Hello all,

We make and sell toys, and want a palm-sized quadcopter with propeller guards for children from eight up, to be flown in living rooms. We plan on 200,000 a year.

It should pass through an 85 x 85 mm opening lying flat, stand no more than 25 mm high and weigh no more than 18 g. It has to fly for 4 minutes on a charge and do a flip on command. Our existing four-channel 2.4 GHz hand controller will fly it, at up to 30 m. In a dim room the child must still see which end is the nose.

It will hit things. A flat wall must never reach a propeller, whatever the heading, and a sideways push of 4 N on a guard must leave the propellers free to turn. It should survive falls of 1 m onto a wooden floor. Children should be able to change propellers and guards by hand, but must not get at the cell without a tool.

Charging is from the lead we already pack with other toys: plain 5 V from USB, no charger in it, ending in a two-pole Molex 51021-0200 plug at 1.25 mm pitch. A flat cell should be full within 45 minutes. The toy has to pass EN 71-1 and EN 62115.

We have our own tool room, moulding, blow moulding, die casting, pressing, turning, painting, printing and electronics assembly. Regular suppliers do extrusion, springs, wire forms, rubber, foam, textiles, circuit boards, motors, cells and packaging.

Please send us a design we can tool from.

Regards,
Product manager, flying toys

The designer's answer:

**What 18 grams and four minutes ask for**

Lift decides whether this toy is fun, so mass comes first. I budget 13.5 g. The finished pieces add up to about 15.3 g: motors 5.6, cell with its protection board 2.95, everything else about 6.75. Hovering therefore takes 15.3 / 4 = 3.8 g of lift per rotor.

Flight loads are tiny. A rotor at full throttle lifts about 5.8 g, or 0.057 N, at 8.2 mm from the nearest screw: 0.5 N mm. Knocks and falls size the structure. A 1 m fall stopped within 2 mm is 500 times gravity, or about 75 N on the whole aircraft.

**Rotors inside an 85 mm square**

I take 30 mm propellers on a 33.6 mm square, which leaves 3.6 mm between neighbouring discs. The guard rims stand 21.5 mm from the rotor axes, so the width is 33.6 + 2 x 21.5, about 77 mm.

A 34 mm propeller with the same gaps would fill the 85 mm. For the same lift it takes 34/30 = 1.13 times the torque, about 0.22 mN m at full throttle even on a half-used cell, and the chosen motor is rated at 0.2.

**Where the cell can lie**

The cell is a 15 x 20.4 x 7.5 mm pouch with its taped end. On top of the board its corners would be 11.4 mm from the rotor axes, inside the 15 mm sweep and at blade height. It goes underneath, in a tub that ends 1.3 mm above the floor. Four feet under the motors carry the aircraft.

**A circuit board as the frame**

A small central board would leave eight motor leads and the arm lamps' wires to be laid along the arms by hand. Instead the board is an X of 0.8 mm FR4 that reaches all four motors, with a 6.3 mm ring round each. Two thin shells clamp it from above and below.

Four 1.2 x 4 screws pass through the lower shell and the board, with 2.4 mm of their length in the upper shell's bosses. They also keep the cell behind a tool.

**Lift, torque and motor**

Each rotor is driven directly by a bought 6 x 12 mm coreless motor with its own bearings; a gear would add pieces and mass. I estimate a hover at 27,000 rpm and 0.13 mN m. Full throttle at 33,000 rpm then takes 0.13 x (33/27)² = 0.19 mN m, against 0.2 rated and 0.6 at peak. That is with the cell at 3.7 V; a fresh one lifts 1.7 times the weight and takes 1.7 x 0.13 = 0.22 mN m, slightly over the rating until its voltage drops. The controller must cap the throttle there, unless the motor's maker allows the overload.

Full lift is 4 x 5.8 = 23.2 g, or 1.5 times the weight. Diagonal pairs turn the same way, so speed differences between the pairs steer yaw.

The can is pushed into a cap in the upper shell, where crush ribs narrow to 5.92 mm. Ribs in the lower shell's cup, 5.96 mm across at the can's end, grip its other end. Four ledges 0.15 mm below the can back it while a propeller is pressed on.

**Propellers that come off by hand**

The hub bore is 0.76 mm on a 0.8 mm shaft, held between 0.72 and 0.78 mm so that every hub grips. The blades are 0.72 mm thick and run out to 0.25 mm at the trailing edge. They are moulded in PP, with one tool for each hand. Each tool runs blue for the front and white for the rear, which with the nose lamp tells the child where the nose is.

**Guards that meet the wall first**

The rim's outside stands 6.5 mm beyond the blade tips, 5.7 mm at its ends, and covers about 130 degrees of each rotor. A full ring would have to clear the neighbouring disc, so the rotors would move to at least 21.5 + 15 = 36.5 mm apart. It would also add about 83 mm of 2 x 1.5 mm rim to each guard: 0.9 g on the aircraft. I keep the arcs, and leave the gaps between them to the grilles asked for below.

Each guard is a separate PP moulding, so a broken one can be replaced. Its closed collar slides up over the motor cup, a saddle against the arm stops and clocks it, and one barb clicks in. The spokes stay low until about the radius of the blade tips, then climb to the rim.

**Moulding at 200,000 a year**

The shells need ribs, bosses, cups and thin walls, which injection moulding gives in one shot. They are ABS, which takes the blue paint. Both part at the seam and pull straight up and down. The domes' widest line is set 0.4 mm beyond the seam for draft, and every side opening runs out to the seam or is shut off between the mould halves. Neither shell needs slides.

The nose barrel has a neck that the shells close on, so its mould needs two slides. The guard's parting line climbs with its spokes. The board is etched, routed and populated by reflow. The foam pad under it is die-cut.

I plan general walls of 0.9 mm in ABS. Thinner ones would save mass, if your presses fill them.

**Power, charging and wiring**

I allow 5.2 W on average. Four minutes of that is 0.35 Wh, and a 100 mAh cell at 3.7 V holds 0.37 Wh. Its 25 C rating gives 2.5 A continuously. Four stalled motors draw about 4.6 A, and the controller cuts them after 0.3 s. That is too near the cell's 5 A burst rating to trust my estimated resistances, so the stall current has to be measured.

The slide switch is rated at 0.3 A, so it only turns on a transistor that carries the motor current.

Your lead has no charger, so one sits on the board and feeds the cell 0.18 A. The socket is the Molex 53261-0271, which takes your plug, behind a 4.85 x 3.6 mm notch in the tail.

Each motor's two leads turn under the can and rise through a 3.2 mm slot to solder joints on the same arm. The antenna is 31 mm of wire under the roof, a quarter of the 125 mm wave at 2.4 GHz.

**Building and mending it**

1. Lay the upper shell on its roof and push in the motors.
2. Lower the populated board, with barrel and lamp, over the cans and solder the motor leads.
3. Stick on the pad and the cell, whose leads are soldered.
4. Fit the lower shell and drive four screws from below.
5. Push on the guards, then the propellers.

Guards and propellers come off by hand. A new cell means four screws, a soldering iron and a fresh foam pad.

**Check against the brief**

- 85 x 85 mm: met, about 77 x 77.
- 25 mm high: met, 21 mm to the hub tops; the grilles asked for below must fit into the 4 mm left.
- 18 g: met, about 15.3 g by adding up the pieces, though over my own budget.
- 4 minutes: to be tested; 0.37 Wh / 5.2 W gives 4.3 minutes, a thin margin. At 18 g hovering would take (18 / 15.3)^1.5 = 1.28 times the power, which leaves about 3.4 minutes: a miss.
- Flip: to be tested. Lift falls to about 1.4 times the weight at 3.5 V, and at 18 g to 1.4 x 15.3 / 18 = 1.2 times.
- Controller and 30 m reach: to be tested.
- Nose visible in a dim room: to be tested.
- Flat wall: met with unbent guards on every heading up to about 70 degrees of tilt, with 6.5 mm from the rim's outside to the blade tips; not shown for a crash at speed, where the rim's give has still to be worked out; missed in a flip beside a wall, when the open tops of the rotors can face it. Before release, grilles that come off by hand must enclose the four rotors together, against walls and a child's fingers. All added weight must stay within 18 - 15.3 = 2.7 g; that much would cost the four minutes and perhaps the flip, so lift and cell have to be worked out again.
- 4 N on a guard: to be tested; I estimate that 5 N leaves the blades free.
- 1 m falls: missed by the sum on a rim, where a tenth of the 75 N would already bend the spokes for good; other landings are to be tested. Upside down, it lands on the hubs. Before release the guards must be strengthened until drops onto their rims leave them straight, without overloading the arms that carry them.
- Hand-changed guards and propellers: to be tested. I expect 13 to 17 N to pull a guard off.
- Cell behind a tool: met, four screws.
- Your charging lead: the matching socket takes its plug; polarity to be confirmed.
- 45 minutes: to be tested; I expect just under 40.
- EN 71-1 and EN 62115: to be tested.
- 200,000 a year: to be confirmed on the first tools; it means 800,000 guards and as many propellers.

The model doesn't have these changes yet: it still lacks the grilles, the strengthened guards and the stiffer arms or eased barbs, and its lift and cell haven't been worked out again.

Weak spots that must go before release:

- Between neighbouring guards there is a gap of about 20 mm, through which a thin chair leg or a finger can reach a blade.
- The rim's top is 0.75 mm below the blades' mid-height, so a finger can come in over it.
- A vertical push of 3 to 4 N in mid rim may bend the spokes for good.
- Pulling a guard off loads the arm beside the lead slot close to yield, by my estimate, so the barb must not be made to hold harder. The arm must be stiffened there, or the barb eased, until repeated pulls do no harm.

design.py (build123d, millimetres) builds the pieces and their assembly, and ends with product, the parts list, where each made piece names the folder of its shop programs. Its other words: bodies: what moves as one, the first standing still; joins: how the copies of a body hold; joints: a tree, each at 0 in the pose drawn; holds_by: the pair that keeps a setting, or hand, or load; stops: copies that meet at the end of a range; cables: drawn only; order: each copy with the way it comes from, and how far; show: about six seconds of the product at work; yearly: how many are made in a year; spec: the ratings, loads, sizes and flows of such a product; drives: what moves each axis; balances: it walks, flies, swims or balances; tolerances: datums, sizes and fits that matter, by piece.

FILE: design.py
"""Mini quadcopter with four propeller guards: an X-shaped circuit board clamped between two mouldings."""

import functools
import math
from bisect import bisect
from itertools import accumulate

from build123d import *


# Layout: the nose points to -y
SPACING = 33.6  # between neighbouring rotor axes
HALF = SPACING / 2
ARM = math.hypot(HALF, HALF)  # middle to rotor axis
WALL = 0.9
BOARD_Z, BOARD_T = 12, 0.8  # underside and thickness of the board
SEAM_Z = BOARD_Z + BOARD_T

# Motor, coreless 6 x 12
MOTOR_D, MOTOR_L, MOTOR_CAP_SUNK = 6, 12, 0.4
SHAFT_D, SHAFT_OUT = 0.8, 4
BEARING_NOSE_D, BEARING_NOSE_H, SHAFT_CHAMFER = 2.2, 0.5, 0.1
MOTOR_Z = 16.2  # front face

# Body, common to both shells
WAIST, SCOOP = 10.8, 11.6  # middle to the hollow of the flanks, and to that of nose and tail
ARM_FLARE = 0.28  # how much the arms stay wider than a hyperbola
ARM_END = 26  # the arms run out inside the pods
SUNK = 0.4  # the domes' widest line lies this far beyond the seam, which gives them draft
BROW_END, BROW_HALF, BROW_EDGE, BROW_DRAFT = 13.2, 9.4, 1.1, 2
POD_D = 8.9

# Upper shell, heights above its seam
ROOF_CROWN, ROOF_ARM, ROOF_BROW = 5.4, 2.2, 2.9
POD_STEP, CAP_D, CAP_EDGE, CAP_HOLE_D = 3.1, 7.8, 0.8, 3.6
CAP_CEILING = MOTOR_Z - SEAM_Z
CAP_BORE, CRUSH_D, CRUSH_W = MOTOR_D + 0.16, MOTOR_D - 0.08, 0.6  # three crush ribs hold the can, which two fingers pull out
ARM_BLEND, BROW_BLEND, HOLE_EDGE = 0.5, 0.5, 0.25
ROOF_HOLE_D, ROOF_HOLE_AT = 2.2, (-6, 7)
BOSS_D, PILOT_D, PILOT_DEEP = 2.6, 0.96, 2.9

# Lower shell, depths below its seam
BELLY_CROWN, BELLY_ARM, BELLY_BROW = 4.6, 2.6, 4.8
TUB_W, TUB_L, TUB_DEEP, TUB_CORNER, TUB_EDGE, TUB_DRAFT = 18.6, 23.8, 10.7, 2.5, 2.1, 1.5  # leaves a tenth of the cell's thickness for swelling
VENTS, VENT_PITCH, VENT_W, VENT_X, VENT_HIGH = 7, 2.8, 1.7, 1, 4.7  # they run round the tub's edges
CUP_STEP, CUP_D, CUP_DEEP = 1, 8.1, 10.7
CUP_BORE, CUP_DRAFT = 6.1, 0.6
LEDGE_W, LEDGE_R, LEDGE_PLAY = 1.1, 2.3, 0.15  # four ledges back the can's rim while a propeller is pressed on
GRIP_D, GRIP_TOP = MOTOR_D - 0.04, 2  # four ribs of the split cup grip the can's rim, more lightly than the cap its top
SLOT_W, SLOT_TOP = 2.6, 4.3  # cooling slots
LEAD_SLOT_W, LEAD_SLOT_END, LEAD_SLOT_CORNER = 3.2, 4.6, 1.4  # way of the motor leads, into which the hollow of the arm funnels them; it ends round in the arm's keel
WINDOW_W, WINDOW_DEEP = 3.2, 1.5  # each arm's LED shines out toward nose or tail
FOOT_D, FOOT_TIP_D = 1.8, 1.3

# Screws, thread-forming 1.2 x 4
SCREW_AT, SCREW_D, SCREW_L, SCREW_HEAD_D, SCREW_HEAD_H = 11, 1.2, 4, 2.3, 1
SCREW_SEAT, SCREW_HOLE_D, SCREW_WELL_D, WELL_BOSS_D = 0.8, 1.5, 2.9, 4.5  # leaves two diameters in the boss

# Nose barrel, and the T-1 lamp in it
NOSE_D, NOSE_L, NOSE_EDGE = 6.6, 2, 0.7
BEZEL_D, BEZEL_DEEP = 4.6, 0.3
NECK_D, NECK_L, FLANGE_D, FLANGE_T = 5.2, 1.1, 5.9, 1.1
LAMP_D, LAMP_L, LAMP_RIM_D, LAMP_RIM_T, LAMP_OUT = 3, 5.2, 3.8, 1, 0.8
LEG_T, LEG_L, LEG_PITCH = 0.5, 4, 2.54
NOSE_Z = BOARD_Z - LEG_T / 2  # the lamp's legs lie flat under the board
NOSE_Y = -BROW_END - 0.05
LAMP_Y = NOSE_Y - NOSE_L - LAMP_OUT + LAMP_L  # back of its rim

# Propeller
PROP_D, HUB_D, HUB_L, HUB_EDGE = 30, 2.8, 4, 0.6
HUB_BORE, HUB_VENT = SHAFT_D - 0.04, 0.5  # the press fit that the motor's maker asks for; the shaft's tip seats below the vent
HUB_BORE_BAND = [-0.04, 0.02]  # held by a ground core pin, so that every hub grips
HUB_Z = MOTOR_Z + 0.8
BLADE_Z = 2.3  # middle of the blade, at mid chord, above the hub's foot
BLADE_T, TRAILING_T = 0.72, 0.25
BLADE_NOSE, BLADE_TAIL = 0.12, 0.2  # shares of the chord over which it is rounded and runs out
TIP_T, TIP_L = 0.45, 1  # it runs out at the tip too
ROOT_R, ROOT_CHORD, WIDEST_R, CHORD = 0.6, 2.1, 8.5, 5.6
PROP_PITCH, ROOT_SLOPE, CAMBER = 28, 0.6, 0.06  # advance in a turn, steepest slope, arch over chord

# Guard: +x points outward, z = 0 at the collar's top
COLLAR_D, COLLAR_H = 10, 4.2
COLLAR_BORE = CUP_D + 0.04  # at its top: the closed ring slides over the cup, and follows its taper down to the parting
SADDLE_W, SADDLE_H = 7.6, 3.45  # it cradles the arm, which stops the collar and keeps it from turning
BARB_ARC, BARB_OUT, BARB_Z, BARB_LAND = 26, 0.32, -1.2, 0.2  # it runs up the cup's outer slot and clicks in above it
BARB_LEAD, BARB_HOLD, BARB_NOTCH_W = 22, 25, 2.4  # slopes from the axis, for pushing on and pulling off: the guard lets go before the arm yields
RELIEF_D, RELIEF_DEEP = 7.8, 0.08  # the bore is relieved at both sides, so that the ring can go oval while the barb rides over
RIM_OUTSIDE = [(21.5, 0), (21.6, 25), (21.5, 45), (21.2, 57), (20.7, 64.5)]  # radius, angle
RIM_W, RIM_H, RIM_RISE = 2, 1.5, 6.8
SPOKE_W, SPOKE_ANGLE = 1.3, 55
SPOKE_FOOT_R, SPOKE_FOOT_H, SPOKE_Z = 5.8, 3.4, -COLLAR_H / 2
KNEE_R, KNEE_H, KNEE_Z = 16.1, 2, 0.6  # the spokes stay low until they have passed the blade tips
SPOKE_HEAD_R, CLIMB_T = 19.1, 1.3  # the climb from knee to rim, and its thickness along the radius
CORNER_OUT, CORNER_IN, GUARD_EDGE = 1.2, 2.3, 0.5

# Board and what is soldered to it
RING_BORE = MOTOR_D + 0.3
NOTCH_W, NOTCH_Y = FLANGE_D + 0.3, LAMP_Y + 0.1  # room for the barrel
LEAD_PAD_IN, LEAD_PAD_SIDE = 4.3, 0.8  # from the rotor axis
ARM_LED_IN, ARM_LED_SIDE, ARM_LED_TURN = 6.8, 3.3, 10  # underneath, along the arm's edge
CELL_PAD_X, CELL_PAD_Y = 9.8, 7.4  # holes for the cell's leads, plus at +x
ANTENNA_PAD = (8.3, -2.1)

# Slide switch MSK-12C02 (PCM12 pattern), on top
SWITCH_W, SWITCH_L, SWITCH_H, SWITCH_Y = 6.7, 2.7, 1.4, 10.7
LEVER_W, LEVER_H, LEVER_L, SWITCH_TRAVEL = 1.3, 0.8, 1.5, 1.5
NAIL_ROOM = 1.2  # beside the lever at either end of its travel
SWITCH_PINS = (2.25, -0.75, -2.25)  # on, common, free
PEG_D, PEG_L, PEG_PITCH, PEG_HOLE_D = 0.75, 0.5, 3, 0.9

# Charge socket Molex PicoBlade 53261-0271, underneath; it takes the plug 51021-0200
SOCKET_W, SOCKET_L, SOCKET_H, SOCKET_PITCH = 4.25, 4.2, 3.4, 1.25
SOCKET_TAB_W, SOCKET_TAB_L, SOCKET_TAB_IN = 1.5, 2.8, 1.8  # two soldered tabs take the plug's push
TAB_PLAY, TAB_RELIEF_DEEP = 0.4, 0.5  # the lower shell's rim keeps clear of the tabs wherever the board floats
SOCKET_Y = BROW_END - 0.6  # its mouth
CHARGE_LED_AT, CHARGE_WINDOW_W, CHARGE_WINDOW_DEEP = (5.3, 12.25), 1.8, 1.1  # beside the socket

# Cell 751517 on its foam pad
CELL_W, CELL_L, CELL_T, TAPE_L, TAPE_T, TAPE_Z = 15, 17, 7.5, 3.4, 3.3, 0.3
PAD_W, PAD_L, PAD_T, PAD_CORNER, PAD_Y = CELL_W - 1, CELL_L, 1.5, 1, -TAPE_L / 2  # it covers the pouch's whole face
CELL_Z = BOARD_Z - PAD_T - CELL_T

# Rotors: side in x, side in y, sense seen from above (+1 anticlockwise), blade angle at rest
ROTORS = {"front left": (1, -1, -1, 64), "front right": (-1, -1, 1, 140), "rear right": (-1, 1, -1, 41), "rear left": (1, 1, 1, 139)}

LOW = (Align.CENTER, Align.CENTER, Align.MIN)
HIGH = (Align.CENTER, Align.CENTER, Align.MAX)


def tan(degrees):
    return math.tan(math.radians(degrees))


def polar(radius, degrees):
    return Vector(radius, 0).rotate(Axis.Z, degrees)


def pods():
    """The four rotor axes, each with +x pointing outward."""
    return PolarLocations(ARM, 4, 45)


def screws():
    return GridLocations(2 * SCREW_AT, 2 * SCREW_AT, 2, 2)


def turned(profile):
    """A solid of revolution about z from (radius, z) or (radius, z, corner radius) points."""
    with BuildPart(mode=Mode.PRIVATE) as solid:
        with BuildSketch(Plane.XZ) as section:
            Polygon(*[p[:2] for p in profile], align=None)
            for r, z, corner in (p for p in profile if len(p) == 3):
                fillet(section.vertices().sort_by_distance((r, z, 0))[0], corner)
        revolve(axis=Axis.Z)
    return solid.part


def fullness(x, y, wall):
    """1 on the crests of the X-shaped body, falling to 0 on its outline."""
    r = math.hypot(x, y)
    hollow = WAIST if abs(x) > abs(y) else SCOOP
    span = hollow**2 + ARM_FLARE * max(r - hollow, 0) ** 2 - wall * (2 * r + wall)
    return 1 - ((x * x - y * y) / span) ** 2 - (r / (ARM_END - wall)) ** 24


@functools.cache
def plan(wall=0):
    """Points at even steps round the X: hollow flanks that run out into four arms."""
    points = []
    for start in range(0, 360, 45):
        fine = []
        for step in range(361):
            way, near, far = polar(1, start + step / 8), 0, ARM_END
            while far - near > 1e-6:
                r = (near + far) / 2
                near, far = (r, far) if fullness(way.X * r, way.Y * r, wall) > 0 else (near, r)
            fine.append(way * near)
        run = [0, *accumulate((b - a).length for a, b in zip(fine, fine[1:]))]
        for s in (run[-1] * k / 10 for k in range(10)):
            i = bisect(run, s) - 1
            points.append(fine[i] + (fine[i + 1] - fine[i]) * ((s - run[i]) / (run[i + 1] - run[i])))
    return points


def closed(points):
    return Wire(Edge.make_spline(points, periodic=True, parameters=list(range(len(points) + 1))))


@functools.cache
def dome(crown, arm, side, wall=0):
    """The X-shaped dome above (side 1) or below (-1) the seam, lofted through ever smaller copies of its plan; with wall, the room in it."""

    def height(p):
        crest = arm + (crown - arm) * (1 + math.cos(math.pi * p.length / (ARM + 4))) / 2
        return (crest + SUNK - wall) * math.sqrt(max(fullness(p.X, p.Y, wall), 0)) - SUNK

    rings = [[(p.X, p.Y, -side * SUNK) for p in plan(wall)]]
    for size in (0.99, 0.96, 0.91, 0.84, 0.75, 0.65, 0.54, 0.42, 0.3, 0.18):
        rings.append([(p.X * size, p.Y * size, side * height(p * size)) for p in plan(wall)])
    rings.append([(p.X * 0.05, p.Y * 0.05, side * (crown - wall)) for p in plan(wall)])
    return Solid.make_loft([closed(ring) for ring in rings])


@functools.cache
def brow(high, side, wall=0):
    """The arched shelf that fills the hollows at nose and tail; with wall, the room in it."""
    with BuildPart(mode=Mode.PRIVATE) as shelf:
        with BuildSketch(Plane.XZ):
            with Locations((0, -side * SUNK)):
                Ellipse(BROW_HALF - wall, high + SUNK - wall)
        extrude(amount=BROW_END + 1, both=True)
        for end in (1, -1):
            split(bisect_by=Plane((0, end * (BROW_END - wall), 0), z_dir=(0, -end, -side * tan(BROW_DRAFT))))
        fillet([e for face in shelf.faces().filter_by(GeomType.PLANE) for e in face.edges()], BROW_EDGE - wall)
        split(bisect_by=Plane((0, 0, -side * SUNK / 2), z_dir=(0, 0, side)))
    return shelf.part


def neck_notch(seam_z, side):
    """The seat of the barrel's neck in a shell's front wall, open toward the seam."""
    with BuildPart(mode=Mode.PRIVATE) as notch:
        with BuildSketch(Plane.XZ.offset(BROW_END - 1.5)):
            with Locations((0, NOSE_Z - seam_z - side)):
                SlotCenterToCenter(2, NECK_D + 0.2, rotation=90)
        extrude(amount=2)
    return notch.part


def tail_notch(width, high, side):
    """An opening in a shell's rear wall, open toward the seam."""
    with BuildPart(mode=Mode.PRIVATE) as notch:
        with BuildSketch(Plane.XZ.offset(-BROW_END - 0.5)):
            with Locations((0, side * (high - 1) / 2)):
                RectangleRounded(width, high + 1, 0.2)
        extrude(amount=2)
    return notch.part


def creases(skin):
    """The edges on which the roof meets the pods and the brows."""
    roof = skin.faces().filter_by(GeomType.BSPLINE).sort_by(SortBy.AREA)[-1]
    return [e for e in roof.edges() if (e @ 0.5).Z > 0.05 and abs((e @ 0.5).Y) > SCOOP / 2]


@functools.cache
def upper_skin():
    top = CAP_CEILING + WALL
    with BuildPart() as skin:
        add(dome(ROOF_CROWN, ROOF_ARM, 1))
        add(brow(ROOF_BROW, 1))
        with pods():
            add(turned([(0, -1), (POD_D / 2 + 0.04, -1), (POD_D / 2 - 0.05, POD_STEP, 0.3), (CAP_D / 2 + 0.03, POD_STEP), (CAP_D / 2, top, CAP_EDGE), (0, top)]))
        split(bisect_by=Plane.XY)
        fillet([e for e in creases(skin.part) if abs((e @ 0.5).X) > BROW_HALF], ARM_BLEND)
        fillet([e for e in creases(skin.part) if abs((e @ 0.5).X) < BROW_HALF], BROW_BLEND)
    return skin.part


def cap_room():
    """One motor seat, with a lead-in and three crush ribs"""
    bore = CAP_BORE / 2
    with BuildPart(mode=Mode.PRIVATE) as rib:
        for z, crest in ((0.2, bore + 0.2), (1, CRUSH_D / 2 + 0.025), (CAP_CEILING + 0.1, CRUSH_D / 2)):
            with BuildSketch(Plane.XY.offset(z)), Locations((crest, 0)):
                Rectangle(bore + 0.4 - crest, CRUSH_W + 2 * z * tan(CUP_DRAFT), align=(Align.MIN, Align.CENTER))
        loft(ruled=True)
    with BuildPart(mode=Mode.PRIVATE) as seat:
        add(turned([(0, -1), (bore + 0.25, -1), (bore + 0.25, 0.1), (bore + 0.03, 0.6), (bore, CAP_CEILING, 0.3), (0, CAP_CEILING)]))
        with PolarLocations(0, 3, -105, 315):
            add(rib.part, mode=Mode.SUBTRACT)
    return seat.part


@functools.cache
def upper_room():
    with BuildPart() as room:
        add(dome(ROOF_CROWN, ROOF_ARM, 1, WALL))
        add(brow(ROOF_BROW, 1, WALL))
        with pods():
            add(cap_room())
        with screws():  # bosses with their pilot holes
            Cone(BOSS_D / 2, BOSS_D / 2 + 0.08, ROOF_CROWN, align=LOW, mode=Mode.SUBTRACT)
            add(turned([(0, -1), (SCREW_D / 2, -1), (SCREW_D / 2, 0.05), (PILOT_D / 2, 0.3), (PILOT_D / 2 - 0.02, PILOT_DEEP), (0, PILOT_DEEP)]))
    return room.part


def upper_notches():
    return [neck_notch(SEAM_Z, 1), tail_notch(LEVER_W + SWITCH_TRAVEL + 2 * NAIL_ROOM, SWITCH_H + 0.3, 1)]


def upper_holes():
    with BuildPart(mode=Mode.PRIVATE) as holes:
        with Locations((0, 0, CAP_CEILING)), pods():  # the motor's face shows through an eased hole
            add(turned([(0, -0.2), (CAP_HOLE_D / 2, -0.2), (CAP_HOLE_D / 2 + 0.04, WALL - HOLE_EDGE), (CAP_HOLE_D / 2 + 2 * HOLE_EDGE, WALL + HOLE_EDGE), (0, WALL + HOLE_EDGE)]))
        with Locations((*ROOF_HOLE_AT, ROOF_CROWN / 2)):
            Cone(ROOF_HOLE_D / 2 - 0.05, ROOF_HOLE_D / 2 + 0.05, ROOF_CROWN / 2, align=LOW)
    return holes.solids()


def make_upper_shell():
    with BuildPart() as shell:
        add(upper_skin())
        add(upper_room(), mode=Mode.SUBTRACT)
        add(upper_notches(), mode=Mode.SUBTRACT)
        add(upper_holes(), mode=Mode.SUBTRACT)
    return shell.part


def tub(wall=0):
    """The cell's tub"""
    with BuildPart(mode=Mode.PRIVATE) as box:
        with BuildSketch(Plane.XY.offset(0.1)):
            RectangleRounded(TUB_W - 2 * wall, TUB_L - 2 * wall, TUB_CORNER - wall)
        extrude(amount=wall - TUB_DEEP - 0.1, taper=TUB_DRAFT)
        fillet(box.edges().group_by(Axis.Z)[0], TUB_EDGE - wall)
    return box.part


@functools.cache
def lower_skin():
    with BuildPart() as skin:
        add(dome(BELLY_CROWN, BELLY_ARM, -1))
        add(brow(BELLY_BROW, -1))
        add(tub())
        with pods():  # ring, tapered cup on which the guard's collar seats, foot
            add(turned([(0, 1), (POD_D / 2 + 0.04, 1), (POD_D / 2 - 0.04, -CUP_STEP), (CUP_D / 2, -CUP_STEP),
                        (CUP_D / 2 - (CUP_DEEP - CUP_STEP) * tan(CUP_DRAFT), -CUP_DEEP, 0.6), (FOOT_D / 2, -CUP_DEEP), (FOOT_TIP_D / 2, -BOARD_Z, 0.4), (0, -BOARD_Z)]))
        split(bisect_by=Plane.XY, keep=Keep.BOTTOM)
    return skin.part


def cup_room():
    """The bore of one motor cup, with its ledges and gripping ribs"""
    floor, ledge = WALL - CUP_DEEP, MOTOR_Z - MOTOR_L - BOARD_Z - LEDGE_PLAY
    mouth = CUP_BORE / 2 - floor * tan(CUP_DRAFT)
    with BuildPart(mode=Mode.PRIVATE) as rib:
        for z, crest in ((floor - 0.1, GRIP_D / 2 - (ledge - floor) * tan(CUP_DRAFT)), (-GRIP_TOP, GRIP_D / 2 - (ledge + GRIP_TOP) * tan(CUP_DRAFT)), (1.2 - GRIP_TOP, mouth + 0.1)):
            with BuildSketch(Plane.XY.offset(z)), Locations((crest, 0)):
                Rectangle(mouth + 0.3 - crest, LEDGE_W - 0.2 - 2 * (z - floor) * tan(CUP_DRAFT), align=(Align.MIN, Align.CENTER))
        loft(ruled=True)
        with Locations((LEDGE_R + 0.6, 0, ledge)):
            Box(1.2, LEDGE_W, 2, align=HIGH)
    with BuildPart(mode=Mode.PRIVATE) as bore:
        add(turned([(0, 1), (mouth + 0.25, 1), (mouth + 0.25, -0.1), (mouth, -0.5), (CUP_BORE / 2, floor, 0.25), (0, floor)]))
        with PolarLocations(0, 4, 45):
            add(rib.part, mode=Mode.SUBTRACT)
    return bore.part


@functools.cache
def lower_room():
    with BuildPart() as room:
        add(dome(BELLY_CROWN, BELLY_ARM, -1, WALL))
        add(brow(BELLY_BROW, -1, WALL))
        add(tub(WALL))
        with screws():  # bosses round the screws' wells
            Cone(WELL_BOSS_D / 2 + 0.08, WELL_BOSS_D / 2, BELLY_CROWN, align=HIGH, mode=Mode.SUBTRACT)
        with pods():
            add(cup_room())
    return room.part


def barb_notches():
    """One in each cup, open toward the seam; the sloping underside of a guard's barb bears on the edge of its floor"""
    deep = CUP_STEP - BARB_Z + BARB_LAND / 2 + BARB_OUT / tan(BARB_HOLD)
    with BuildPart(mode=Mode.PRIVATE) as notches:
        with BuildSketch(Plane.XY.offset(-deep)):
            with pods(), Locations((CUP_D / 2, 0)):
                Rectangle(3, BARB_NOTCH_W)
        extrude(amount=deep + 0.5, taper=-1)
    return notches.solids()


def led_windows():
    """One in the side of each arm, open toward the seam"""
    with BuildPart(mode=Mode.PRIVATE) as windows:
        with BuildSketch(Plane.XY.offset(-WINDOW_DEEP)):
            with Locations(*[arm_led(name) for name in ROTORS]):
                Rectangle(WINDOW_W, 2.2)
        extrude(amount=WINDOW_DEEP + 0.5, taper=-1)
    return windows.solids()


def tab_relief():
    """Room for the socket's tabs in the inner edge of the rear wall, open toward the seam"""
    with BuildPart(mode=Mode.PRIVATE) as relief:
        with BuildSketch(Plane.XY.offset(-TAB_RELIEF_DEEP)), Locations((0, SOCKET_Y - SOCKET_TAB_IN)):
            RectangleRounded(SOCKET_W + 2 * (SOCKET_TAB_W + TAB_PLAY), SOCKET_TAB_L + 2 * TAB_PLAY, 0.2)
        extrude(amount=TAB_RELIEF_DEEP + 0.5, taper=-1)
    return relief.part


def lower_notches():
    charge_window = Pos(CHARGE_LED_AT[0], 0) * tail_notch(CHARGE_WINDOW_W, CHARGE_WINDOW_DEEP, -1)
    return [neck_notch(BOARD_Z, -1), tail_notch(SOCKET_W + 0.6, SOCKET_H + 0.2, -1), tab_relief(), charge_window, *barb_notches(), *led_windows()]


def cup_slots():
    """Three cooling slots and the lead slot of one cup, all open from below"""
    with BuildPart(mode=Mode.PRIVATE) as slots:
        with BuildSketch(Plane.XY.offset(-SLOT_TOP)):
            with PolarLocations(CUP_BORE / 2 + 0.9, 3, -90, 270):
                Rectangle(2.4, SLOT_W)
        extrude(amount=SLOT_TOP - CUP_DEEP - 0.5, taper=-1)
        with BuildSketch(Plane.XY.offset(-1)) as way:
            inner = CUP_BORE / 2 - 0.6
            with Locations((-(inner + LEAD_SLOT_END) / 2, 0)):
                Rectangle(LEAD_SLOT_END - inner, LEAD_SLOT_W)
            fillet(way.vertices().group_by(Axis.X)[0], LEAD_SLOT_CORNER)
            fillet(way.vertices().group_by(Axis.X)[-1], 0.2)
        extrude(amount=0.5 - CUP_DEEP, taper=-0.6)
    return slots.solids()


def lower_holes():
    """Vents, screw wells and cup slots"""
    with BuildPart(mode=Mode.PRIVATE) as holes:
        with BuildSketch(Plane.XY.offset(VENT_HIGH - TUB_DEEP)):
            with GridLocations(2 * VENT_X + TUB_W / 2, VENT_PITCH, 2, VENTS):
                SlotOverall(TUB_W / 2, VENT_W)
        extrude(amount=-VENT_HIGH - 0.3, taper=-1)
        with screws():
            add(turned([(0, 0), (SCREW_HOLE_D / 2, 0), (SCREW_HOLE_D / 2, -SCREW_SEAT), (SCREW_WELL_D / 2, -SCREW_SEAT), (SCREW_WELL_D / 2 + 0.05, -BELLY_CROWN), (0, -BELLY_CROWN)]))
        with pods():
            add(cup_slots())
    return holes.solids()


def make_lower_shell():
    with BuildPart() as shell:
        add(lower_skin())
        add(lower_room(), mode=Mode.SUBTRACT)
        add(lower_notches(), mode=Mode.SUBTRACT)
        add(lower_holes(), mode=Mode.SUBTRACT)
    return shell.part


def barrel_outside():
    back = -NECK_L - FLANGE_T
    return [(NOSE_D / 2, NOSE_L, NOSE_EDGE), (NOSE_D / 2, 0), (NECK_D / 2, 0), (NECK_D / 2, -NECK_L), (FLANGE_D / 2, -NECK_L), (FLANGE_D / 2, back, 0.3)]


def barrel_bore():
    back, shoulder = -NECK_L - FLANGE_T, NOSE_L + LAMP_OUT - LAMP_L + LAMP_RIM_T
    return [(LAMP_RIM_D / 2 + 0.1, back), (LAMP_RIM_D / 2 + 0.05, shoulder), (LAMP_D / 2 + 0.11, shoulder), (LAMP_D / 2 + 0.06, NOSE_L - BEZEL_DEEP),
            (BEZEL_D / 2 - BEZEL_DEEP, NOSE_L - BEZEL_DEEP), (BEZEL_D / 2, NOSE_L)]


def make_nose_barrel():
    """Along z, its shoulder on z = 0; the shells' front walls close in its neck."""
    with BuildPart() as barrel:
        add(turned(barrel_outside() + barrel_bore()))
    return barrel.part


def chord(r):
    if r < WIDEST_R:
        return ROOT_CHORD + (CHORD - ROOT_CHORD) * math.sin(math.pi / 2 * (r - ROOT_R) / (WIDEST_R - ROOT_R))
    return CHORD * math.sqrt(1 - ((r - WIDEST_R) / (PROP_D / 2 + 0.05 - WIDEST_R)) ** 2.6)


def blade_slope(r):
    return min(PROP_PITCH / (2 * math.pi * math.hypot(r, 3.5)), ROOT_SLOPE)


def camber_z(r, y, sense):
    """Height of a blade's middle surface; the leading edge is the higher one."""
    return BLADE_Z + sense * blade_slope(r) * y - 4 * CAMBER * y * y / CHORD


def blade_stations():
    return [ROOT_R + (PROP_D / 2 - ROOT_R) * math.sin(math.pi / 2 * k / 14) for k in range(13)] + [PROP_D / 2]


def blade_section(r, sense):
    """A cambered plate with a round leading edge, which runs out to a fine trailing edge."""
    upright = math.hypot(1, blade_slope(r))
    full = BLADE_T - (BLADE_T - TIP_T) * max(1 - (PROP_D / 2 - r) / TIP_L, 0) ** 2
    points = []
    for k in range(-10, 11):
        aft = 1 - math.cos(math.pi * k / 20)
        y = sense * (0.5 - aft) * chord(r)
        nose, tail = max(1 - aft / BLADE_NOSE, 0), max(1 - (1 - aft) / BLADE_TAIL, 0)
        thick = full * math.sqrt(1 - nose**2) - (full - TRAILING_T) * tail**2
        points.append(Vector(r, y, camber_z(r, y, sense) + math.copysign(upright * thick / 2, k)))
    return Wire([Edge.make_spline(points, parameters=list(range(len(points)))), Edge.make_line(points[-1], points[0])])


@functools.cache
def propeller(sense):
    tip = MOTOR_Z + SHAFT_OUT - HUB_Z
    blade = Solid.make_loft([blade_section(r, sense) for r in blade_stations()])
    with BuildPart() as prop:
        add(turned([(0, 0), (HUB_D / 2 - 0.05, 0), (HUB_D / 2, BLADE_Z / 2), (HUB_D / 2, HUB_L, HUB_EDGE), (0, HUB_L)]))
        with PolarLocations(0, 2):
            add(blade)
        add(turned([(0, 0), (HUB_BORE / 2 + 0.15, 0), (HUB_BORE / 2, 0.3), (HUB_BORE / 2, tip), (HUB_VENT / 2, tip),
                    (HUB_VENT / 2, HUB_L - 0.3), (HUB_BORE / 2 + 0.15, HUB_L), (0, HUB_L)]), mode=Mode.SUBTRACT)
    return prop.part


def make_propeller_cw():
    return propeller(-1)


def make_propeller_ccw():
    return propeller(1)


def guard_line(up=0):
    """The guard's middle (0), top (1) or underside (-1) as (radius, z), from the collar out over the rim."""
    foot, knee, head = SPOKE_Z + up * SPOKE_FOOT_H / 2, KNEE_Z + up * KNEE_H / 2, RIM_RISE + up * RIM_H / 2
    lean = up * CLIMB_T / 2
    return [(3, foot), (SPOKE_FOOT_R, foot, 1.5), (KNEE_R - lean, knee, 3.5 - up), (SPOKE_HEAD_R - lean, head, 1.3 + up / 2), (RIM_OUTSIDE[0][0] + 2, head)]


def guard_plan(rim_w, spoke_w, corner):
    """The area inside the rim and both spokes, measured from their outer edges."""
    rim = [polar(r - rim_w, -a) for r, a in RIM_OUTSIDE[:0:-1]] + [polar(r - rim_w, a) for r, a in RIM_OUTSIDE]
    tip = polar(*RIM_OUTSIDE[-1]) + polar(spoke_w, SPOKE_ANGLE - 90)
    apex = (tip.X - tip.Y / tan(SPOKE_ANGLE), 0)
    with BuildSketch(mode=Mode.PRIVATE) as area:
        with BuildLine():
            Spline(*rim)
            Polyline(rim[-1], (-ARM / 2, 0), rim[0])
        make_face()
        Polygon(apex, Vector(apex) + polar(PROP_D * 2, -SPOKE_ANGLE), Vector(apex) + polar(PROP_D * 2, SPOKE_ANGLE), align=None, mode=Mode.INTERSECT)
        fillet([v for v in area.vertices() if abs(v.Y) > COLLAR_D], corner)
    return area.sketch


def make_guard():
    with BuildPart() as guard:
        with BuildSketch(Plane.XY.offset(-COLLAR_H)):
            add(guard_plan(0, 0, CORNER_OUT))
            add(guard_plan(RIM_W, SPOKE_W, CORNER_IN), mode=Mode.SUBTRACT)
            Circle(COLLAR_D / 2 - 0.75, mode=Mode.SUBTRACT)
            with Locations((-COLLAR_D / 2, 0)):
                Rectangle(COLLAR_D, SADDLE_W - 0.8, mode=Mode.SUBTRACT)
        extrude(amount=COLLAR_H + RIM_RISE + RIM_H)
        add(turned(guard_line(-1) + guard_line(1)[::-1]), mode=Mode.INTERSECT)
        ends = [e for face in guard.faces().filter_by(lambda f: math.hypot(f.center().X, f.center().Y) < COLLAR_D / 2 - 0.6) for e in face.edges()]
        fillet([e for e in guard.edges() if e not in ends and guard_edge(guard.part, e)], GUARD_EDGE)
        add(collar())
    return guard.part


def guard_edge(part, edge):
    """True where a side of the guard meets its top or underside."""
    a, b = (face.normal_at(edge @ 0.5) for face in part.faces() if edge in face.edges())
    return abs(a.dot(b)) < 0.8


def collar():
    """A closed ring round the motor cup, with a saddle for the arm and, opposite it, a barb."""
    bore, out, crest = COLLAR_BORE / 2, COLLAR_D / 2, CUP_D / 2 - BARB_OUT
    waist = bore + SPOKE_Z * tan(CUP_DRAFT)
    high, low, deep = BARB_Z + BARB_LAND / 2, BARB_Z - BARB_LAND / 2, bore + 0.05 - crest
    with BuildPart(mode=Mode.PRIVATE) as ring:
        add(turned([(waist, SPOKE_Z), (waist, -COLLAR_H), (out, -COLLAR_H, 0.3), (out, 0, 0.2), (bore + 0.1, 0), (bore, -0.2)]))
        with BuildSketch(Plane.YZ):
            with Locations((0, CUP_STEP + SUNK)):
                Ellipse(SADDLE_W / 2, SADDLE_H)
        extrude(amount=-COLLAR_D, mode=Mode.SUBTRACT)
        with PolarLocations(bore + RELIEF_DEEP - RELIEF_D / 2, 2, 90):
            Cylinder(RELIEF_D / 2, COLLAR_H, align=HIGH, mode=Mode.SUBTRACT)
        with BuildSketch(Plane.XZ.rotated((0, 0, -BARB_ARC / 2))):
            Polygon((crest, low), (crest + deep, low - deep / tan(BARB_HOLD)), (crest + deep, high + deep / tan(BARB_LEAD)), (crest, high), align=None)
        revolve(axis=Axis.Z, revolution_arc=BARB_ARC)
    return ring.part


def board_outline():
    """The shells' outline with four motor rings and the barrel's notch"""
    with BuildSketch(mode=Mode.PRIVATE) as outline:
        add(Face(closed([p * 0.99 for p in plan()])))
        Rectangle(2 * BROW_HALF, 2 * BROW_END - 0.2)
        with pods():
            Circle(POD_D / 2 - 0.05)
        with Locations((0, NOTCH_Y - 2)):
            Rectangle(NOTCH_W, 4, mode=Mode.SUBTRACT)
        corners = [v for v in outline.vertices() if ARM - 1 > math.hypot(v.X, v.Y) and abs(v.Y) > WAIST - 1]
        fillet(corners, 0.5)
        with pods():
            Circle(RING_BORE / 2, mode=Mode.SUBTRACT)
    return outline.sketch


def make_main_board():
    with BuildPart() as board:
        extrude(board_outline(), amount=BOARD_T, dir=(0, 0, 1))
        with screws():
            Hole(SCREW_HOLE_D / 2)
        with Locations((0, SWITCH_Y)), GridLocations(PEG_PITCH, 0, 2, 1):
            Hole(PEG_HOLE_D / 2)
    return board.part


def make_cell_pad():
    """Double-sided foam tape"""
    with BuildPart() as pad:
        with BuildSketch():
            RectangleRounded(PAD_W, PAD_L, PAD_CORNER)
        extrude(amount=PAD_T)
    return pad.part


def make_motor_can():
    with BuildPart() as can:
        Cylinder(MOTOR_D / 2, MOTOR_L, align=HIGH)
        fillet(can.edges().group_by(Axis.Z)[-1], 0.4)
        Cylinder(BEARING_NOSE_D / 2, BEARING_NOSE_H, align=LOW)
        with Locations((0, 0, -MOTOR_L)):  # the brush cap lies inside the rolled rim
            Cylinder(MOTOR_D / 2 - 0.5, MOTOR_CAP_SUNK, align=LOW, mode=Mode.SUBTRACT)
        with PolarLocations(0.3 * MOTOR_D, 3, 90):  # dimples
            Hole(0.35, 0.6)
        with Locations((0, 0, BEARING_NOSE_H)):
            Hole(SHAFT_D / 2 + 0.03, MOTOR_L - 1.5)
    return can.part


def make_motor_shaft():
    with BuildPart() as shaft:
        with Locations((0, 0, SHAFT_OUT)):
            Cylinder(SHAFT_D / 2, SHAFT_OUT + MOTOR_L - 3, align=HIGH)
        chamfer(shaft.edges().group_by(Axis.Z)[-1], SHAFT_CHAMFER)
    return shaft.part


def make_cell():
    """The pouch, with its seams folded up along the sides; the tabs are at +y."""
    with BuildPart() as cell:
        with Locations((0, -TAPE_L / 2, 0)):
            Box(CELL_W, CELL_L, CELL_T, align=LOW)
        fillet(cell.edges().filter_by(Axis.Y), 1.6)
        fillet(cell.faces().sort_by(Axis.Y)[0].edges(), 0.7)
    return cell.part


def make_cell_tape():
    """The protection board under polyimide tape."""
    with BuildPart() as tape:
        with Locations((0, CELL_L / 2, TAPE_Z)):
            Box(CELL_W - 2, TAPE_L, TAPE_T, align=LOW)
        fillet(tape.faces().sort_by(Axis.Y)[-1].edges(), 0.6)
    return tape.part


def make_switch_frame():
    """Stands on z = 0, with the lever's slot at +y, three pins at -y and two locating pegs underneath."""
    with BuildPart() as frame:
        Box(SWITCH_W, SWITCH_L, SWITCH_H, align=LOW)
        with Locations((0, 0, SWITCH_H / 2)):
            Box(LEVER_W + SWITCH_TRAVEL + 1.6, SWITCH_L - 1, LEVER_H + 0.1, mode=Mode.SUBTRACT)
        with Locations((0, SWITCH_L / 2, SWITCH_H / 2)):
            Box(LEVER_W + SWITCH_TRAVEL, 2, LEVER_H + 0.1, mode=Mode.SUBTRACT)
        with Locations(*[(x, -SWITCH_L / 2 - 0.4, 0) for x in SWITCH_PINS]):
            Box(0.4, 1, 0.15, align=LOW)
        with GridLocations(SWITCH_W + 0.4, SWITCH_L - 0.5, 2, 2):
            Box(0.6, 0.5, 0.15, align=LOW)
        with GridLocations(PEG_PITCH, 0, 2, 1):
            Cylinder(PEG_D / 2, PEG_L, align=HIGH)
    return frame.part


def make_switch_slider():
    with BuildPart() as slider:
        Box(LEVER_W + 1.4, SWITCH_L - 1.1, LEVER_H)
        Box(LEVER_W, SWITCH_L / 2 + LEVER_L, LEVER_H, align=(Align.CENTER, Align.MIN, Align.CENTER))
    return slider.part


def make_charge_socket():
    """Hangs under z = 0, its keyed mouth on y = 0."""
    behind = (Align.CENTER, Align.MAX, Align.MAX)
    with BuildPart() as socket:
        Box(SOCKET_W, SOCKET_L, SOCKET_H, align=behind)
        with Locations((0, 0, -0.5)):
            Box(SOCKET_W - 1, SOCKET_L - 1.2, SOCKET_H - 1, align=behind, mode=Mode.SUBTRACT)
        with Locations((0, 0, -0.5)):  # key ways
            Box(SOCKET_W - 0.5, SOCKET_L - 1.2, 0.8, align=behind, mode=Mode.SUBTRACT)
        with GridLocations(SOCKET_PITCH, 0, 2, 1):
            with Locations((0, -0.8, -1.8)):
                Box(0.32, SOCKET_L - 1.5, 0.32, align=behind)
            with Locations((0, -SOCKET_L, 0)):
                Box(0.32, 1, 0.25, align=behind)
        with Locations((0, -SOCKET_TAB_IN, 0)):
            Box(SOCKET_W + 2 * SOCKET_TAB_W, SOCKET_TAB_L, 0.25, align=HIGH)
    return socket.part


def make_nose_lamp():
    with BuildPart() as lamp:
        Cylinder(LAMP_RIM_D / 2, LAMP_RIM_T, align=LOW)
        Cylinder(LAMP_D / 2, LAMP_L - LAMP_D / 2, align=LOW)
        with Locations((0, 0, LAMP_L - LAMP_D / 2)):
            Sphere(LAMP_D / 2)
        with GridLocations(LEG_PITCH, 0, 2, 1):
            Box(LEG_T, LEG_T, LEG_L, align=HIGH)
    return lamp.part


def make_screw():
    with BuildPart() as screw:
        add(turned([(0, -SCREW_L), (0.15, -SCREW_L), (SCREW_D / 2, 0.8 * SCREW_D - SCREW_L), (SCREW_D / 2, 0), (SCREW_HEAD_D / 2, 0), (SCREW_HEAD_D / 2, SCREW_HEAD_H, 0.45), (0, SCREW_HEAD_H)]))
        with Locations((0, 0, SCREW_HEAD_H)), PolarLocations(0, 2, 0, 180):
            Box(1.3, 0.3, 0.6, align=HIGH, mode=Mode.SUBTRACT)
    return screw.part


def at_rotor(name, z, turn=0):
    x, y = ROTORS[name][:2]
    return Location((x * HALF, y * HALF, z), turn)


def outward(name):
    x, y = ROTORS[name][:2]
    return math.degrees(math.atan2(y, x))


def on_arm(name, inward, aside, z):
    """A point of an arm, measured from its rotor axis."""
    return (at_rotor(name, z, outward(name)) * Location((-inward, aside, 0))).position


def plus_side(name):
    """The side of an arm on which its motor's plus lead lands: the one toward the flank."""
    return -ROTORS[name][0] * ROTORS[name][1]


def arm_led(name):
    """The place of an arm's LED, with x along the edge that looks toward nose or tail."""
    side = -plus_side(name)
    return Location(on_arm(name, ARM_LED_IN, side * ARM_LED_SIDE, 0), outward(name) - side * ARM_LED_TURN)

CLOCKWISE = [name for name in ROTORS if ROTORS[name][2] < 0]
ANTICLOCKWISE = [name for name in ROTORS if ROTORS[name][2] > 0]
SLIDER_AT = (-SWITCH_TRAVEL / 2, SWITCH_Y, SEAM_Z + SWITCH_H / 2)  # off: it bridges the free and common pins

if __name__ == "__main__":
    can, shaft, guard, screw = make_motor_can(), make_motor_shaft(), make_guard(), make_screw()
    cw, ccw = make_propeller_cw(), make_propeller_ccw()
    assembly = Compound(children=[
        Location((0, 0, BOARD_Z)) * make_main_board(),  # Main board-1
        Location((0, 0, SEAM_Z)) * make_upper_shell(),  # Upper shell-1
        Location((0, 0, BOARD_Z)) * make_lower_shell(),  # Lower shell-1
        Location((0, NOSE_Y, NOSE_Z), (90, 0, 0)) * make_nose_barrel(),  # Nose barrel-1
        Location((0, LAMP_Y, NOSE_Z), (90, 0, 0)) * make_nose_lamp(),  # Nose lamp-1
        *[at_rotor(name, BOARD_Z - CUP_STEP, outward(name)) * guard for name in ROTORS],  # Guard
        at_rotor("front left", HUB_Z, ROTORS["front left"][3]) * cw,  # Front propeller CW-1
        at_rotor("front right", HUB_Z, ROTORS["front right"][3]) * ccw,  # Front propeller CCW-1
        at_rotor("rear right", HUB_Z, ROTORS["rear right"][3]) * cw,  # Rear propeller CW-1
        at_rotor("rear left", HUB_Z, ROTORS["rear left"][3]) * ccw,  # Rear propeller CCW-1
        *[at_rotor(name, MOTOR_Z) * can for name in CLOCKWISE],  # Motor can CW
        *[at_rotor(name, MOTOR_Z) * shaft for name in CLOCKWISE],  # Motor shaft CW
        *[at_rotor(name, MOTOR_Z) * can for name in ANTICLOCKWISE],  # Motor can CCW
        *[at_rotor(name, MOTOR_Z) * shaft for name in ANTICLOCKWISE],  # Motor shaft CCW
        Location((0, PAD_Y, BOARD_Z - PAD_T)) * make_cell_pad(),  # Cell pad-1
        Location((0, 0, CELL_Z)) * make_cell(),  # Cell-1
        Location((0, 0, CELL_Z)) * make_cell_tape(),  # Cell protection board-1
        Location((0, SWITCH_Y, SEAM_Z)) * make_switch_frame(),  # Power switch-1
        Location(SLIDER_AT) * make_switch_slider(),  # Switch slider-1
        Location((0, SOCKET_Y, BOARD_Z)) * make_charge_socket(),  # Charge socket-1
        *[Location((x * SCREW_AT, y * SCREW_AT, BOARD_Z - SCREW_SEAT), (180, 0, 0)) * screw for x, y, _, _ in ROTORS.values()],  # Screw
    ])

BLUE, BLADE_BLUE, WHITE = "#0d12b4 paint", "#143c9c plastic", "#d9dcdc plastic"
MOTOR = "coreless motor 6 x 12, shaft 0.8, 3.7 V, 48000 rpm, with leads of 0.5"
CELL = "lithium polymer pouch cell 751517, 3.7 V, 100 mAh, 25 C, 50 C in bursts, charge rate 2 C, with protection board and leads"
SWITCH = "slide switch SPDT MSK-12C02, side lever, 1.5 mm travel, 12 V 0.3 A"


def motor_copies(name):
    """The can, shaft and propeller of a rotor."""
    hand, group = ("CW", CLOCKWISE) if name in CLOCKWISE else ("CCW", ANTICLOCKWISE)
    number = group.index(name) + 1
    return f"Motor can {hand}-{number}", f"Motor shaft {hand}-{number}", f"{name.split()[0].title()} propeller {hand}-1"


def motor_lead(name, side):
    """From the brush cap round under the can, beside its mate up the middle of the cup's slot, to its hole in the arm."""
    cap, turn, lane = MOTOR_Z - MOTOR_L + MOTOR_CAP_SUNK, 1.75, 0.3
    inward = -polar(1, outward(name))
    plus, minus = ("red", "blue") if name in CLOCKWISE else ("white", "black")
    return {"d": 0.5, "finish": f"{plus if side == plus_side(name) else minus} pvc", "through": [
        ["frame", on_arm(name, 0, side * MOTOR_D / 6, cap), (0, 0, -1)],
        ["frame", on_arm(name, turn, side * 0.5, cap - turn), inward],
        ["frame", on_arm(name, 2 * turn, side * lane, cap), (0, 0, 1)],
        ["frame", on_arm(name, 2 * turn, side * lane, BOARD_Z - 3.2), (0, 0, 1)],
        ["frame", on_arm(name, LEAD_PAD_IN, side * LEAD_PAD_SIDE, BOARD_Z), (0, 0, 1)]]}


def cell_lead(side, colour):
    """From the protection board, past the socket, to its hole in the main board."""
    top, turn, lane = CELL_Z + TAPE_Z + TAPE_T, 2.5, 8.4
    return {"d": 0.8, "finish": f"{colour} silicone", "through": [
        ["frame", (side * 2.8, lane, top), (0, 0, 1)],
        ["frame", (side * 5.8, lane - 0.3, BOARD_Z - turn), (side, -0.2, 0)],
        ["frame", (side * (CELL_PAD_X - turn), CELL_PAD_Y + 0.4, BOARD_Z - turn), (side, -0.2, 0)],
        ["frame", (side * CELL_PAD_X, CELL_PAD_Y, BOARD_Z), (0, 0, 1)]]}


def antenna():
    """A quarter wave of wire, 31 long, laid under the roof with its tip in the roof's hole."""
    high = SEAM_Z + 2.1
    return {"d": 0.6, "finish": "grey pvc", "through": [
        ["frame", (*ANTENNA_PAD, SEAM_Z), (0, 0, 1)],
        ["frame", (7, -4, high), (-0.55, -0.85, 0)],
        ["frame", (0.5, -7.6, high), (-1, 0, 0)],
        ["frame", (ROOF_HOLE_AT[0], -1.5, high), (0, 1, 0)],
        ["frame", (ROOF_HOLE_AT[0], ROOF_HOLE_AT[1] - 2, high), (0, 1, 0)],
        ["frame", (*ROOF_HOLE_AT, high + 2), (0, 0, 1)]]}


def spin(turns):
    """All four rotors, each in its own sense."""
    return {name: sense * 360 * turns for name, (_, _, sense, _) in ROTORS.items()}


UP, DOWN = [0, 0, 1], [0, 0, -1]

product = {
    "name": "Mini quadcopter with propeller guards",
    "yearly": 200000,
    "pieces": {
        "Main board": {"folder": "main_board", "material": "FR4", "finish": "blue"},
        "Upper shell": {"folder": "upper_shell", "material": "ABS", "finish": BLUE},
        "Lower shell": {"folder": "lower_shell", "material": "ABS", "finish": BLUE},
        "Nose barrel": {"folder": "nose_barrel", "material": "ABS", "finish": BLUE},
        "Guard": {"folder": "guard", "material": "PP", "finish": WHITE},
        "Front propeller CW": {"folder": "propeller_cw", "material": "PP", "finish": BLADE_BLUE},
        "Front propeller CCW": {"folder": "propeller_ccw", "material": "PP", "finish": BLADE_BLUE},
        "Rear propeller CW": {"folder": "propeller_cw", "material": "PP", "finish": WHITE},
        "Rear propeller CCW": {"folder": "propeller_ccw", "material": "PP", "finish": WHITE},
        "Cell pad": {"folder": "cell_pad", "material": "foam", "finish": "black foam"},
        "Motor can CW": {"bought": f"{MOTOR}, clockwise", "material": "steel, nickel plated", "finish": "nickel", "grams": 1.33},
        "Motor shaft CW": {"bought": f"{MOTOR}, clockwise", "material": "stainless steel", "finish": "steel", "grams": 0.068},
        "Motor can CCW": {"bought": f"{MOTOR}, anticlockwise", "material": "steel, nickel plated", "finish": "nickel", "grams": 1.33},
        "Motor shaft CCW": {"bought": f"{MOTOR}, anticlockwise", "material": "stainless steel", "finish": "steel", "grams": 0.068},
        "Cell": {"bought": CELL, "material": "foil pouch, lithium polymer", "finish": "silver foil", "grams": 2.7},
        "Cell protection board": {"bought": CELL, "material": "circuit board under polyimide tape", "finish": "yellow tape", "grams": 0.25},
        "Power switch": {"bought": SWITCH, "material": "steel, nickel plated", "finish": "nickel", "grams": 0.06},
        "Switch slider": {"bought": SWITCH, "material": "PA6", "finish": "white plastic", "grams": 0.01},
        "Charge socket": {"bought": "wire-to-board socket Molex PicoBlade 53261-0271, 2 poles, 1.25 mm, side entry, keyed, 1 A", "material": "PA6", "finish": "white plastic", "grams": 0.09},
        "Nose lamp": {"bought": "LED 3", "finish": "white plastic", "grams": 0.1},
        "Screw": {"bought": "TAPPING 1.2x4"},
    },
    "tolerances": {f"{end} propeller {hand}": {"features": [{"at": [HUB_BORE / 2, 0, HUB_L / 2], "size": HUB_BORE_BAND}]} for end in ("Front", "Rear") for hand in ("CW", "CCW")},
    "bodies": {"frame": ["Main board-1"], "slider": ["Switch slider-1"], **{f"{name} rotor": motor_copies(name)[1:] for name in ROTORS}},
    "joins": [
        *[[motor_copies(name)[0], shell, "press"] for name in ROTORS for shell in ("Upper shell-1", "Lower shell-1")],
        *[[motor_copies(name)[2], motor_copies(name)[1], "press"] for name in ROTORS],
        *[[f"Guard-{k}", "Lower shell-1", "snap"] for k in (1, 2, 3, 4)],  # two fingers push it on and pull it off; a knock on the rim only cants the collar and leaves the blades free
        *[[part, "Main board-1", "solder"] for part in ("Power switch-1", "Charge socket-1", "Nose lamp-1")],
        ["Cell pad-1", "Main board-1", "glue"],
        ["Cell-1", "Cell pad-1", "glue"],
        ["Cell protection board-1", "Cell-1", "glue"],  # welded to the tabs and taped on by the cell's maker
    ],
    "joints": [
        *[{"name": name, "type": "hinge", "on": "frame", "moves": f"{name} rotor", "at": at_rotor(name, MOTOR_Z).position, "axis": UP} for name in ROTORS],
        {"name": "power", "type": "slide", "on": "frame", "moves": "slider", "at": SLIDER_AT, "axis": [1, 0, 0], "range": [0, SWITCH_TRAVEL], "holds_by": ["Switch slider-1", "Power switch-1"]},
    ],
    "stops": [{"joint": "power", "at": end, "between": ["Switch slider-1", "Power switch-1"]} for end in (0, SWITCH_TRAVEL)],
    # Direct drive, 47,000 rpm without a propeller, winding 2.5 ohm. A hover takes about 27,000 rpm and 0.13 mN m.
    # Full throttle, behind the 0.3 ohm of cell and leads: 33,000 rpm and about 5.8 g a rotor at 3.7 V, 1.5 times the aircraft's 15.3 g; 1.7 times fresh, 1.4 at 3.5 V.
    "drives": [{"joint": name, "by": motor_copies(name)[:2], "rated": 0.0002, "peak": 0.0006, "speed": 47000 * 6, "brake": False} for name in ROTORS],
    "balances": True,
    # Rails: VBAT, 3.7 V from the cell, 2.5 A and 5 A in bursts, by two 0.8 leads to BT1; the minus lead passes through the shunt R16.
    #   VSYS, 3.7 V, 2.5 A, from VBAT through Q5, which the slide switch turns on: switched off, nothing feeds motors or logic.
    #   +3V0, 40 mA, from VSYS through U4, for controller U1, radio U2 and motion sensor U3, all on the board.
    # Motors, 0.25 A each in a hover, 0.4 A at full throttle, 0.6 A while they speed up and 1.5 A at stall: from VSYS through two 0.5 leads (M1 to M4) to MOSFETs Q1 to Q4 (5 A), with diodes D1 to D4.
    #   All four stalled on a full cell draw 4.6 A. U1 stops the motors when the current has shown a blocked rotor, or more than 2.5 A, for 0.3 s.
    # Lamps: one LED under each arm and the nose lamp, 3 to 4 mA each, from VSYS into U1. Radio: the antenna wire on TP3.
    # VUSB, 5 V, from the USB lead through socket J2 and R21, which damps the surge of plugging in, to charger U5: 0.18 A (1.8 C), 0.25 W and briefly 0.4, behind the pouch. D10 glows until the cell is full, under 40 minutes.
    # No brakes or encoders.
    "cables": [*[motor_lead(name, side) for name in ROTORS for side in (1, -1)], cell_lead(1, "red"), cell_lead(-1, "black"), antenna()],
    "order": [
        {"put": ["Upper shell-1"]},  # it lies on its roof in a nest until the screws are in
        *[{"put": motor_copies(name)[:2], "from": DOWN, "travel": 12} for name in ROTORS],  # each up to the cap's ceiling, leads toward the arm
        {"group": "board", "steps": [
            {"put": ["Main board-1"]},
            {"put": ["Power switch-1", "Switch slider-1"], "from": UP, "travel": 5},  # switch and socket are placed and reflowed with the board's parts
            {"put": ["Charge socket-1"], "from": DOWN, "travel": 5},
            {"group": "nose", "steps": [{"put": ["Nose barrel-1"]}, {"put": ["Nose lamp-1"], "from": [0, 1, 0], "travel": 8}]},
            {"put": ["@nose"], "from": DOWN, "travel": 8}]},
        {"put": ["@board"], "from": DOWN, "travel": 14},  # over the four cans; their leads are then soldered
        {"put": ["Cell pad-1"], "from": DOWN, "travel": 12},
        {"put": ["Cell-1", "Cell protection board-1"], "from": DOWN, "travel": 12},
        {"put": ["Lower shell-1"], "from": DOWN, "travel": 14},
        {"put": [f"Screw-{k}" for k in (1, 2, 3, 4)], "from": DOWN, "travel": 18},
        {"put": [f"Guard-{k}" for k in (1, 2, 3, 4)], "from": DOWN, "travel": 22},
        {"put": [motor_copies(name)[2] for name in ROTORS], "from": UP, "travel": 8},
    ],
    "show": [
        {"move": {"power": SWITCH_TRAVEL}, "seconds": 0.5},
        {"light": True, "seconds": 0.5},
        {"move": spin(2), "seconds": 1.5},
        {"move": spin(12), "seconds": 3.5, "steady": True},
    ],
    "spec": {"size": [77, 77, None], "grams": 13.5, "volts": 3.7, "watts": 5.2, "run_hours": 0.067},
}
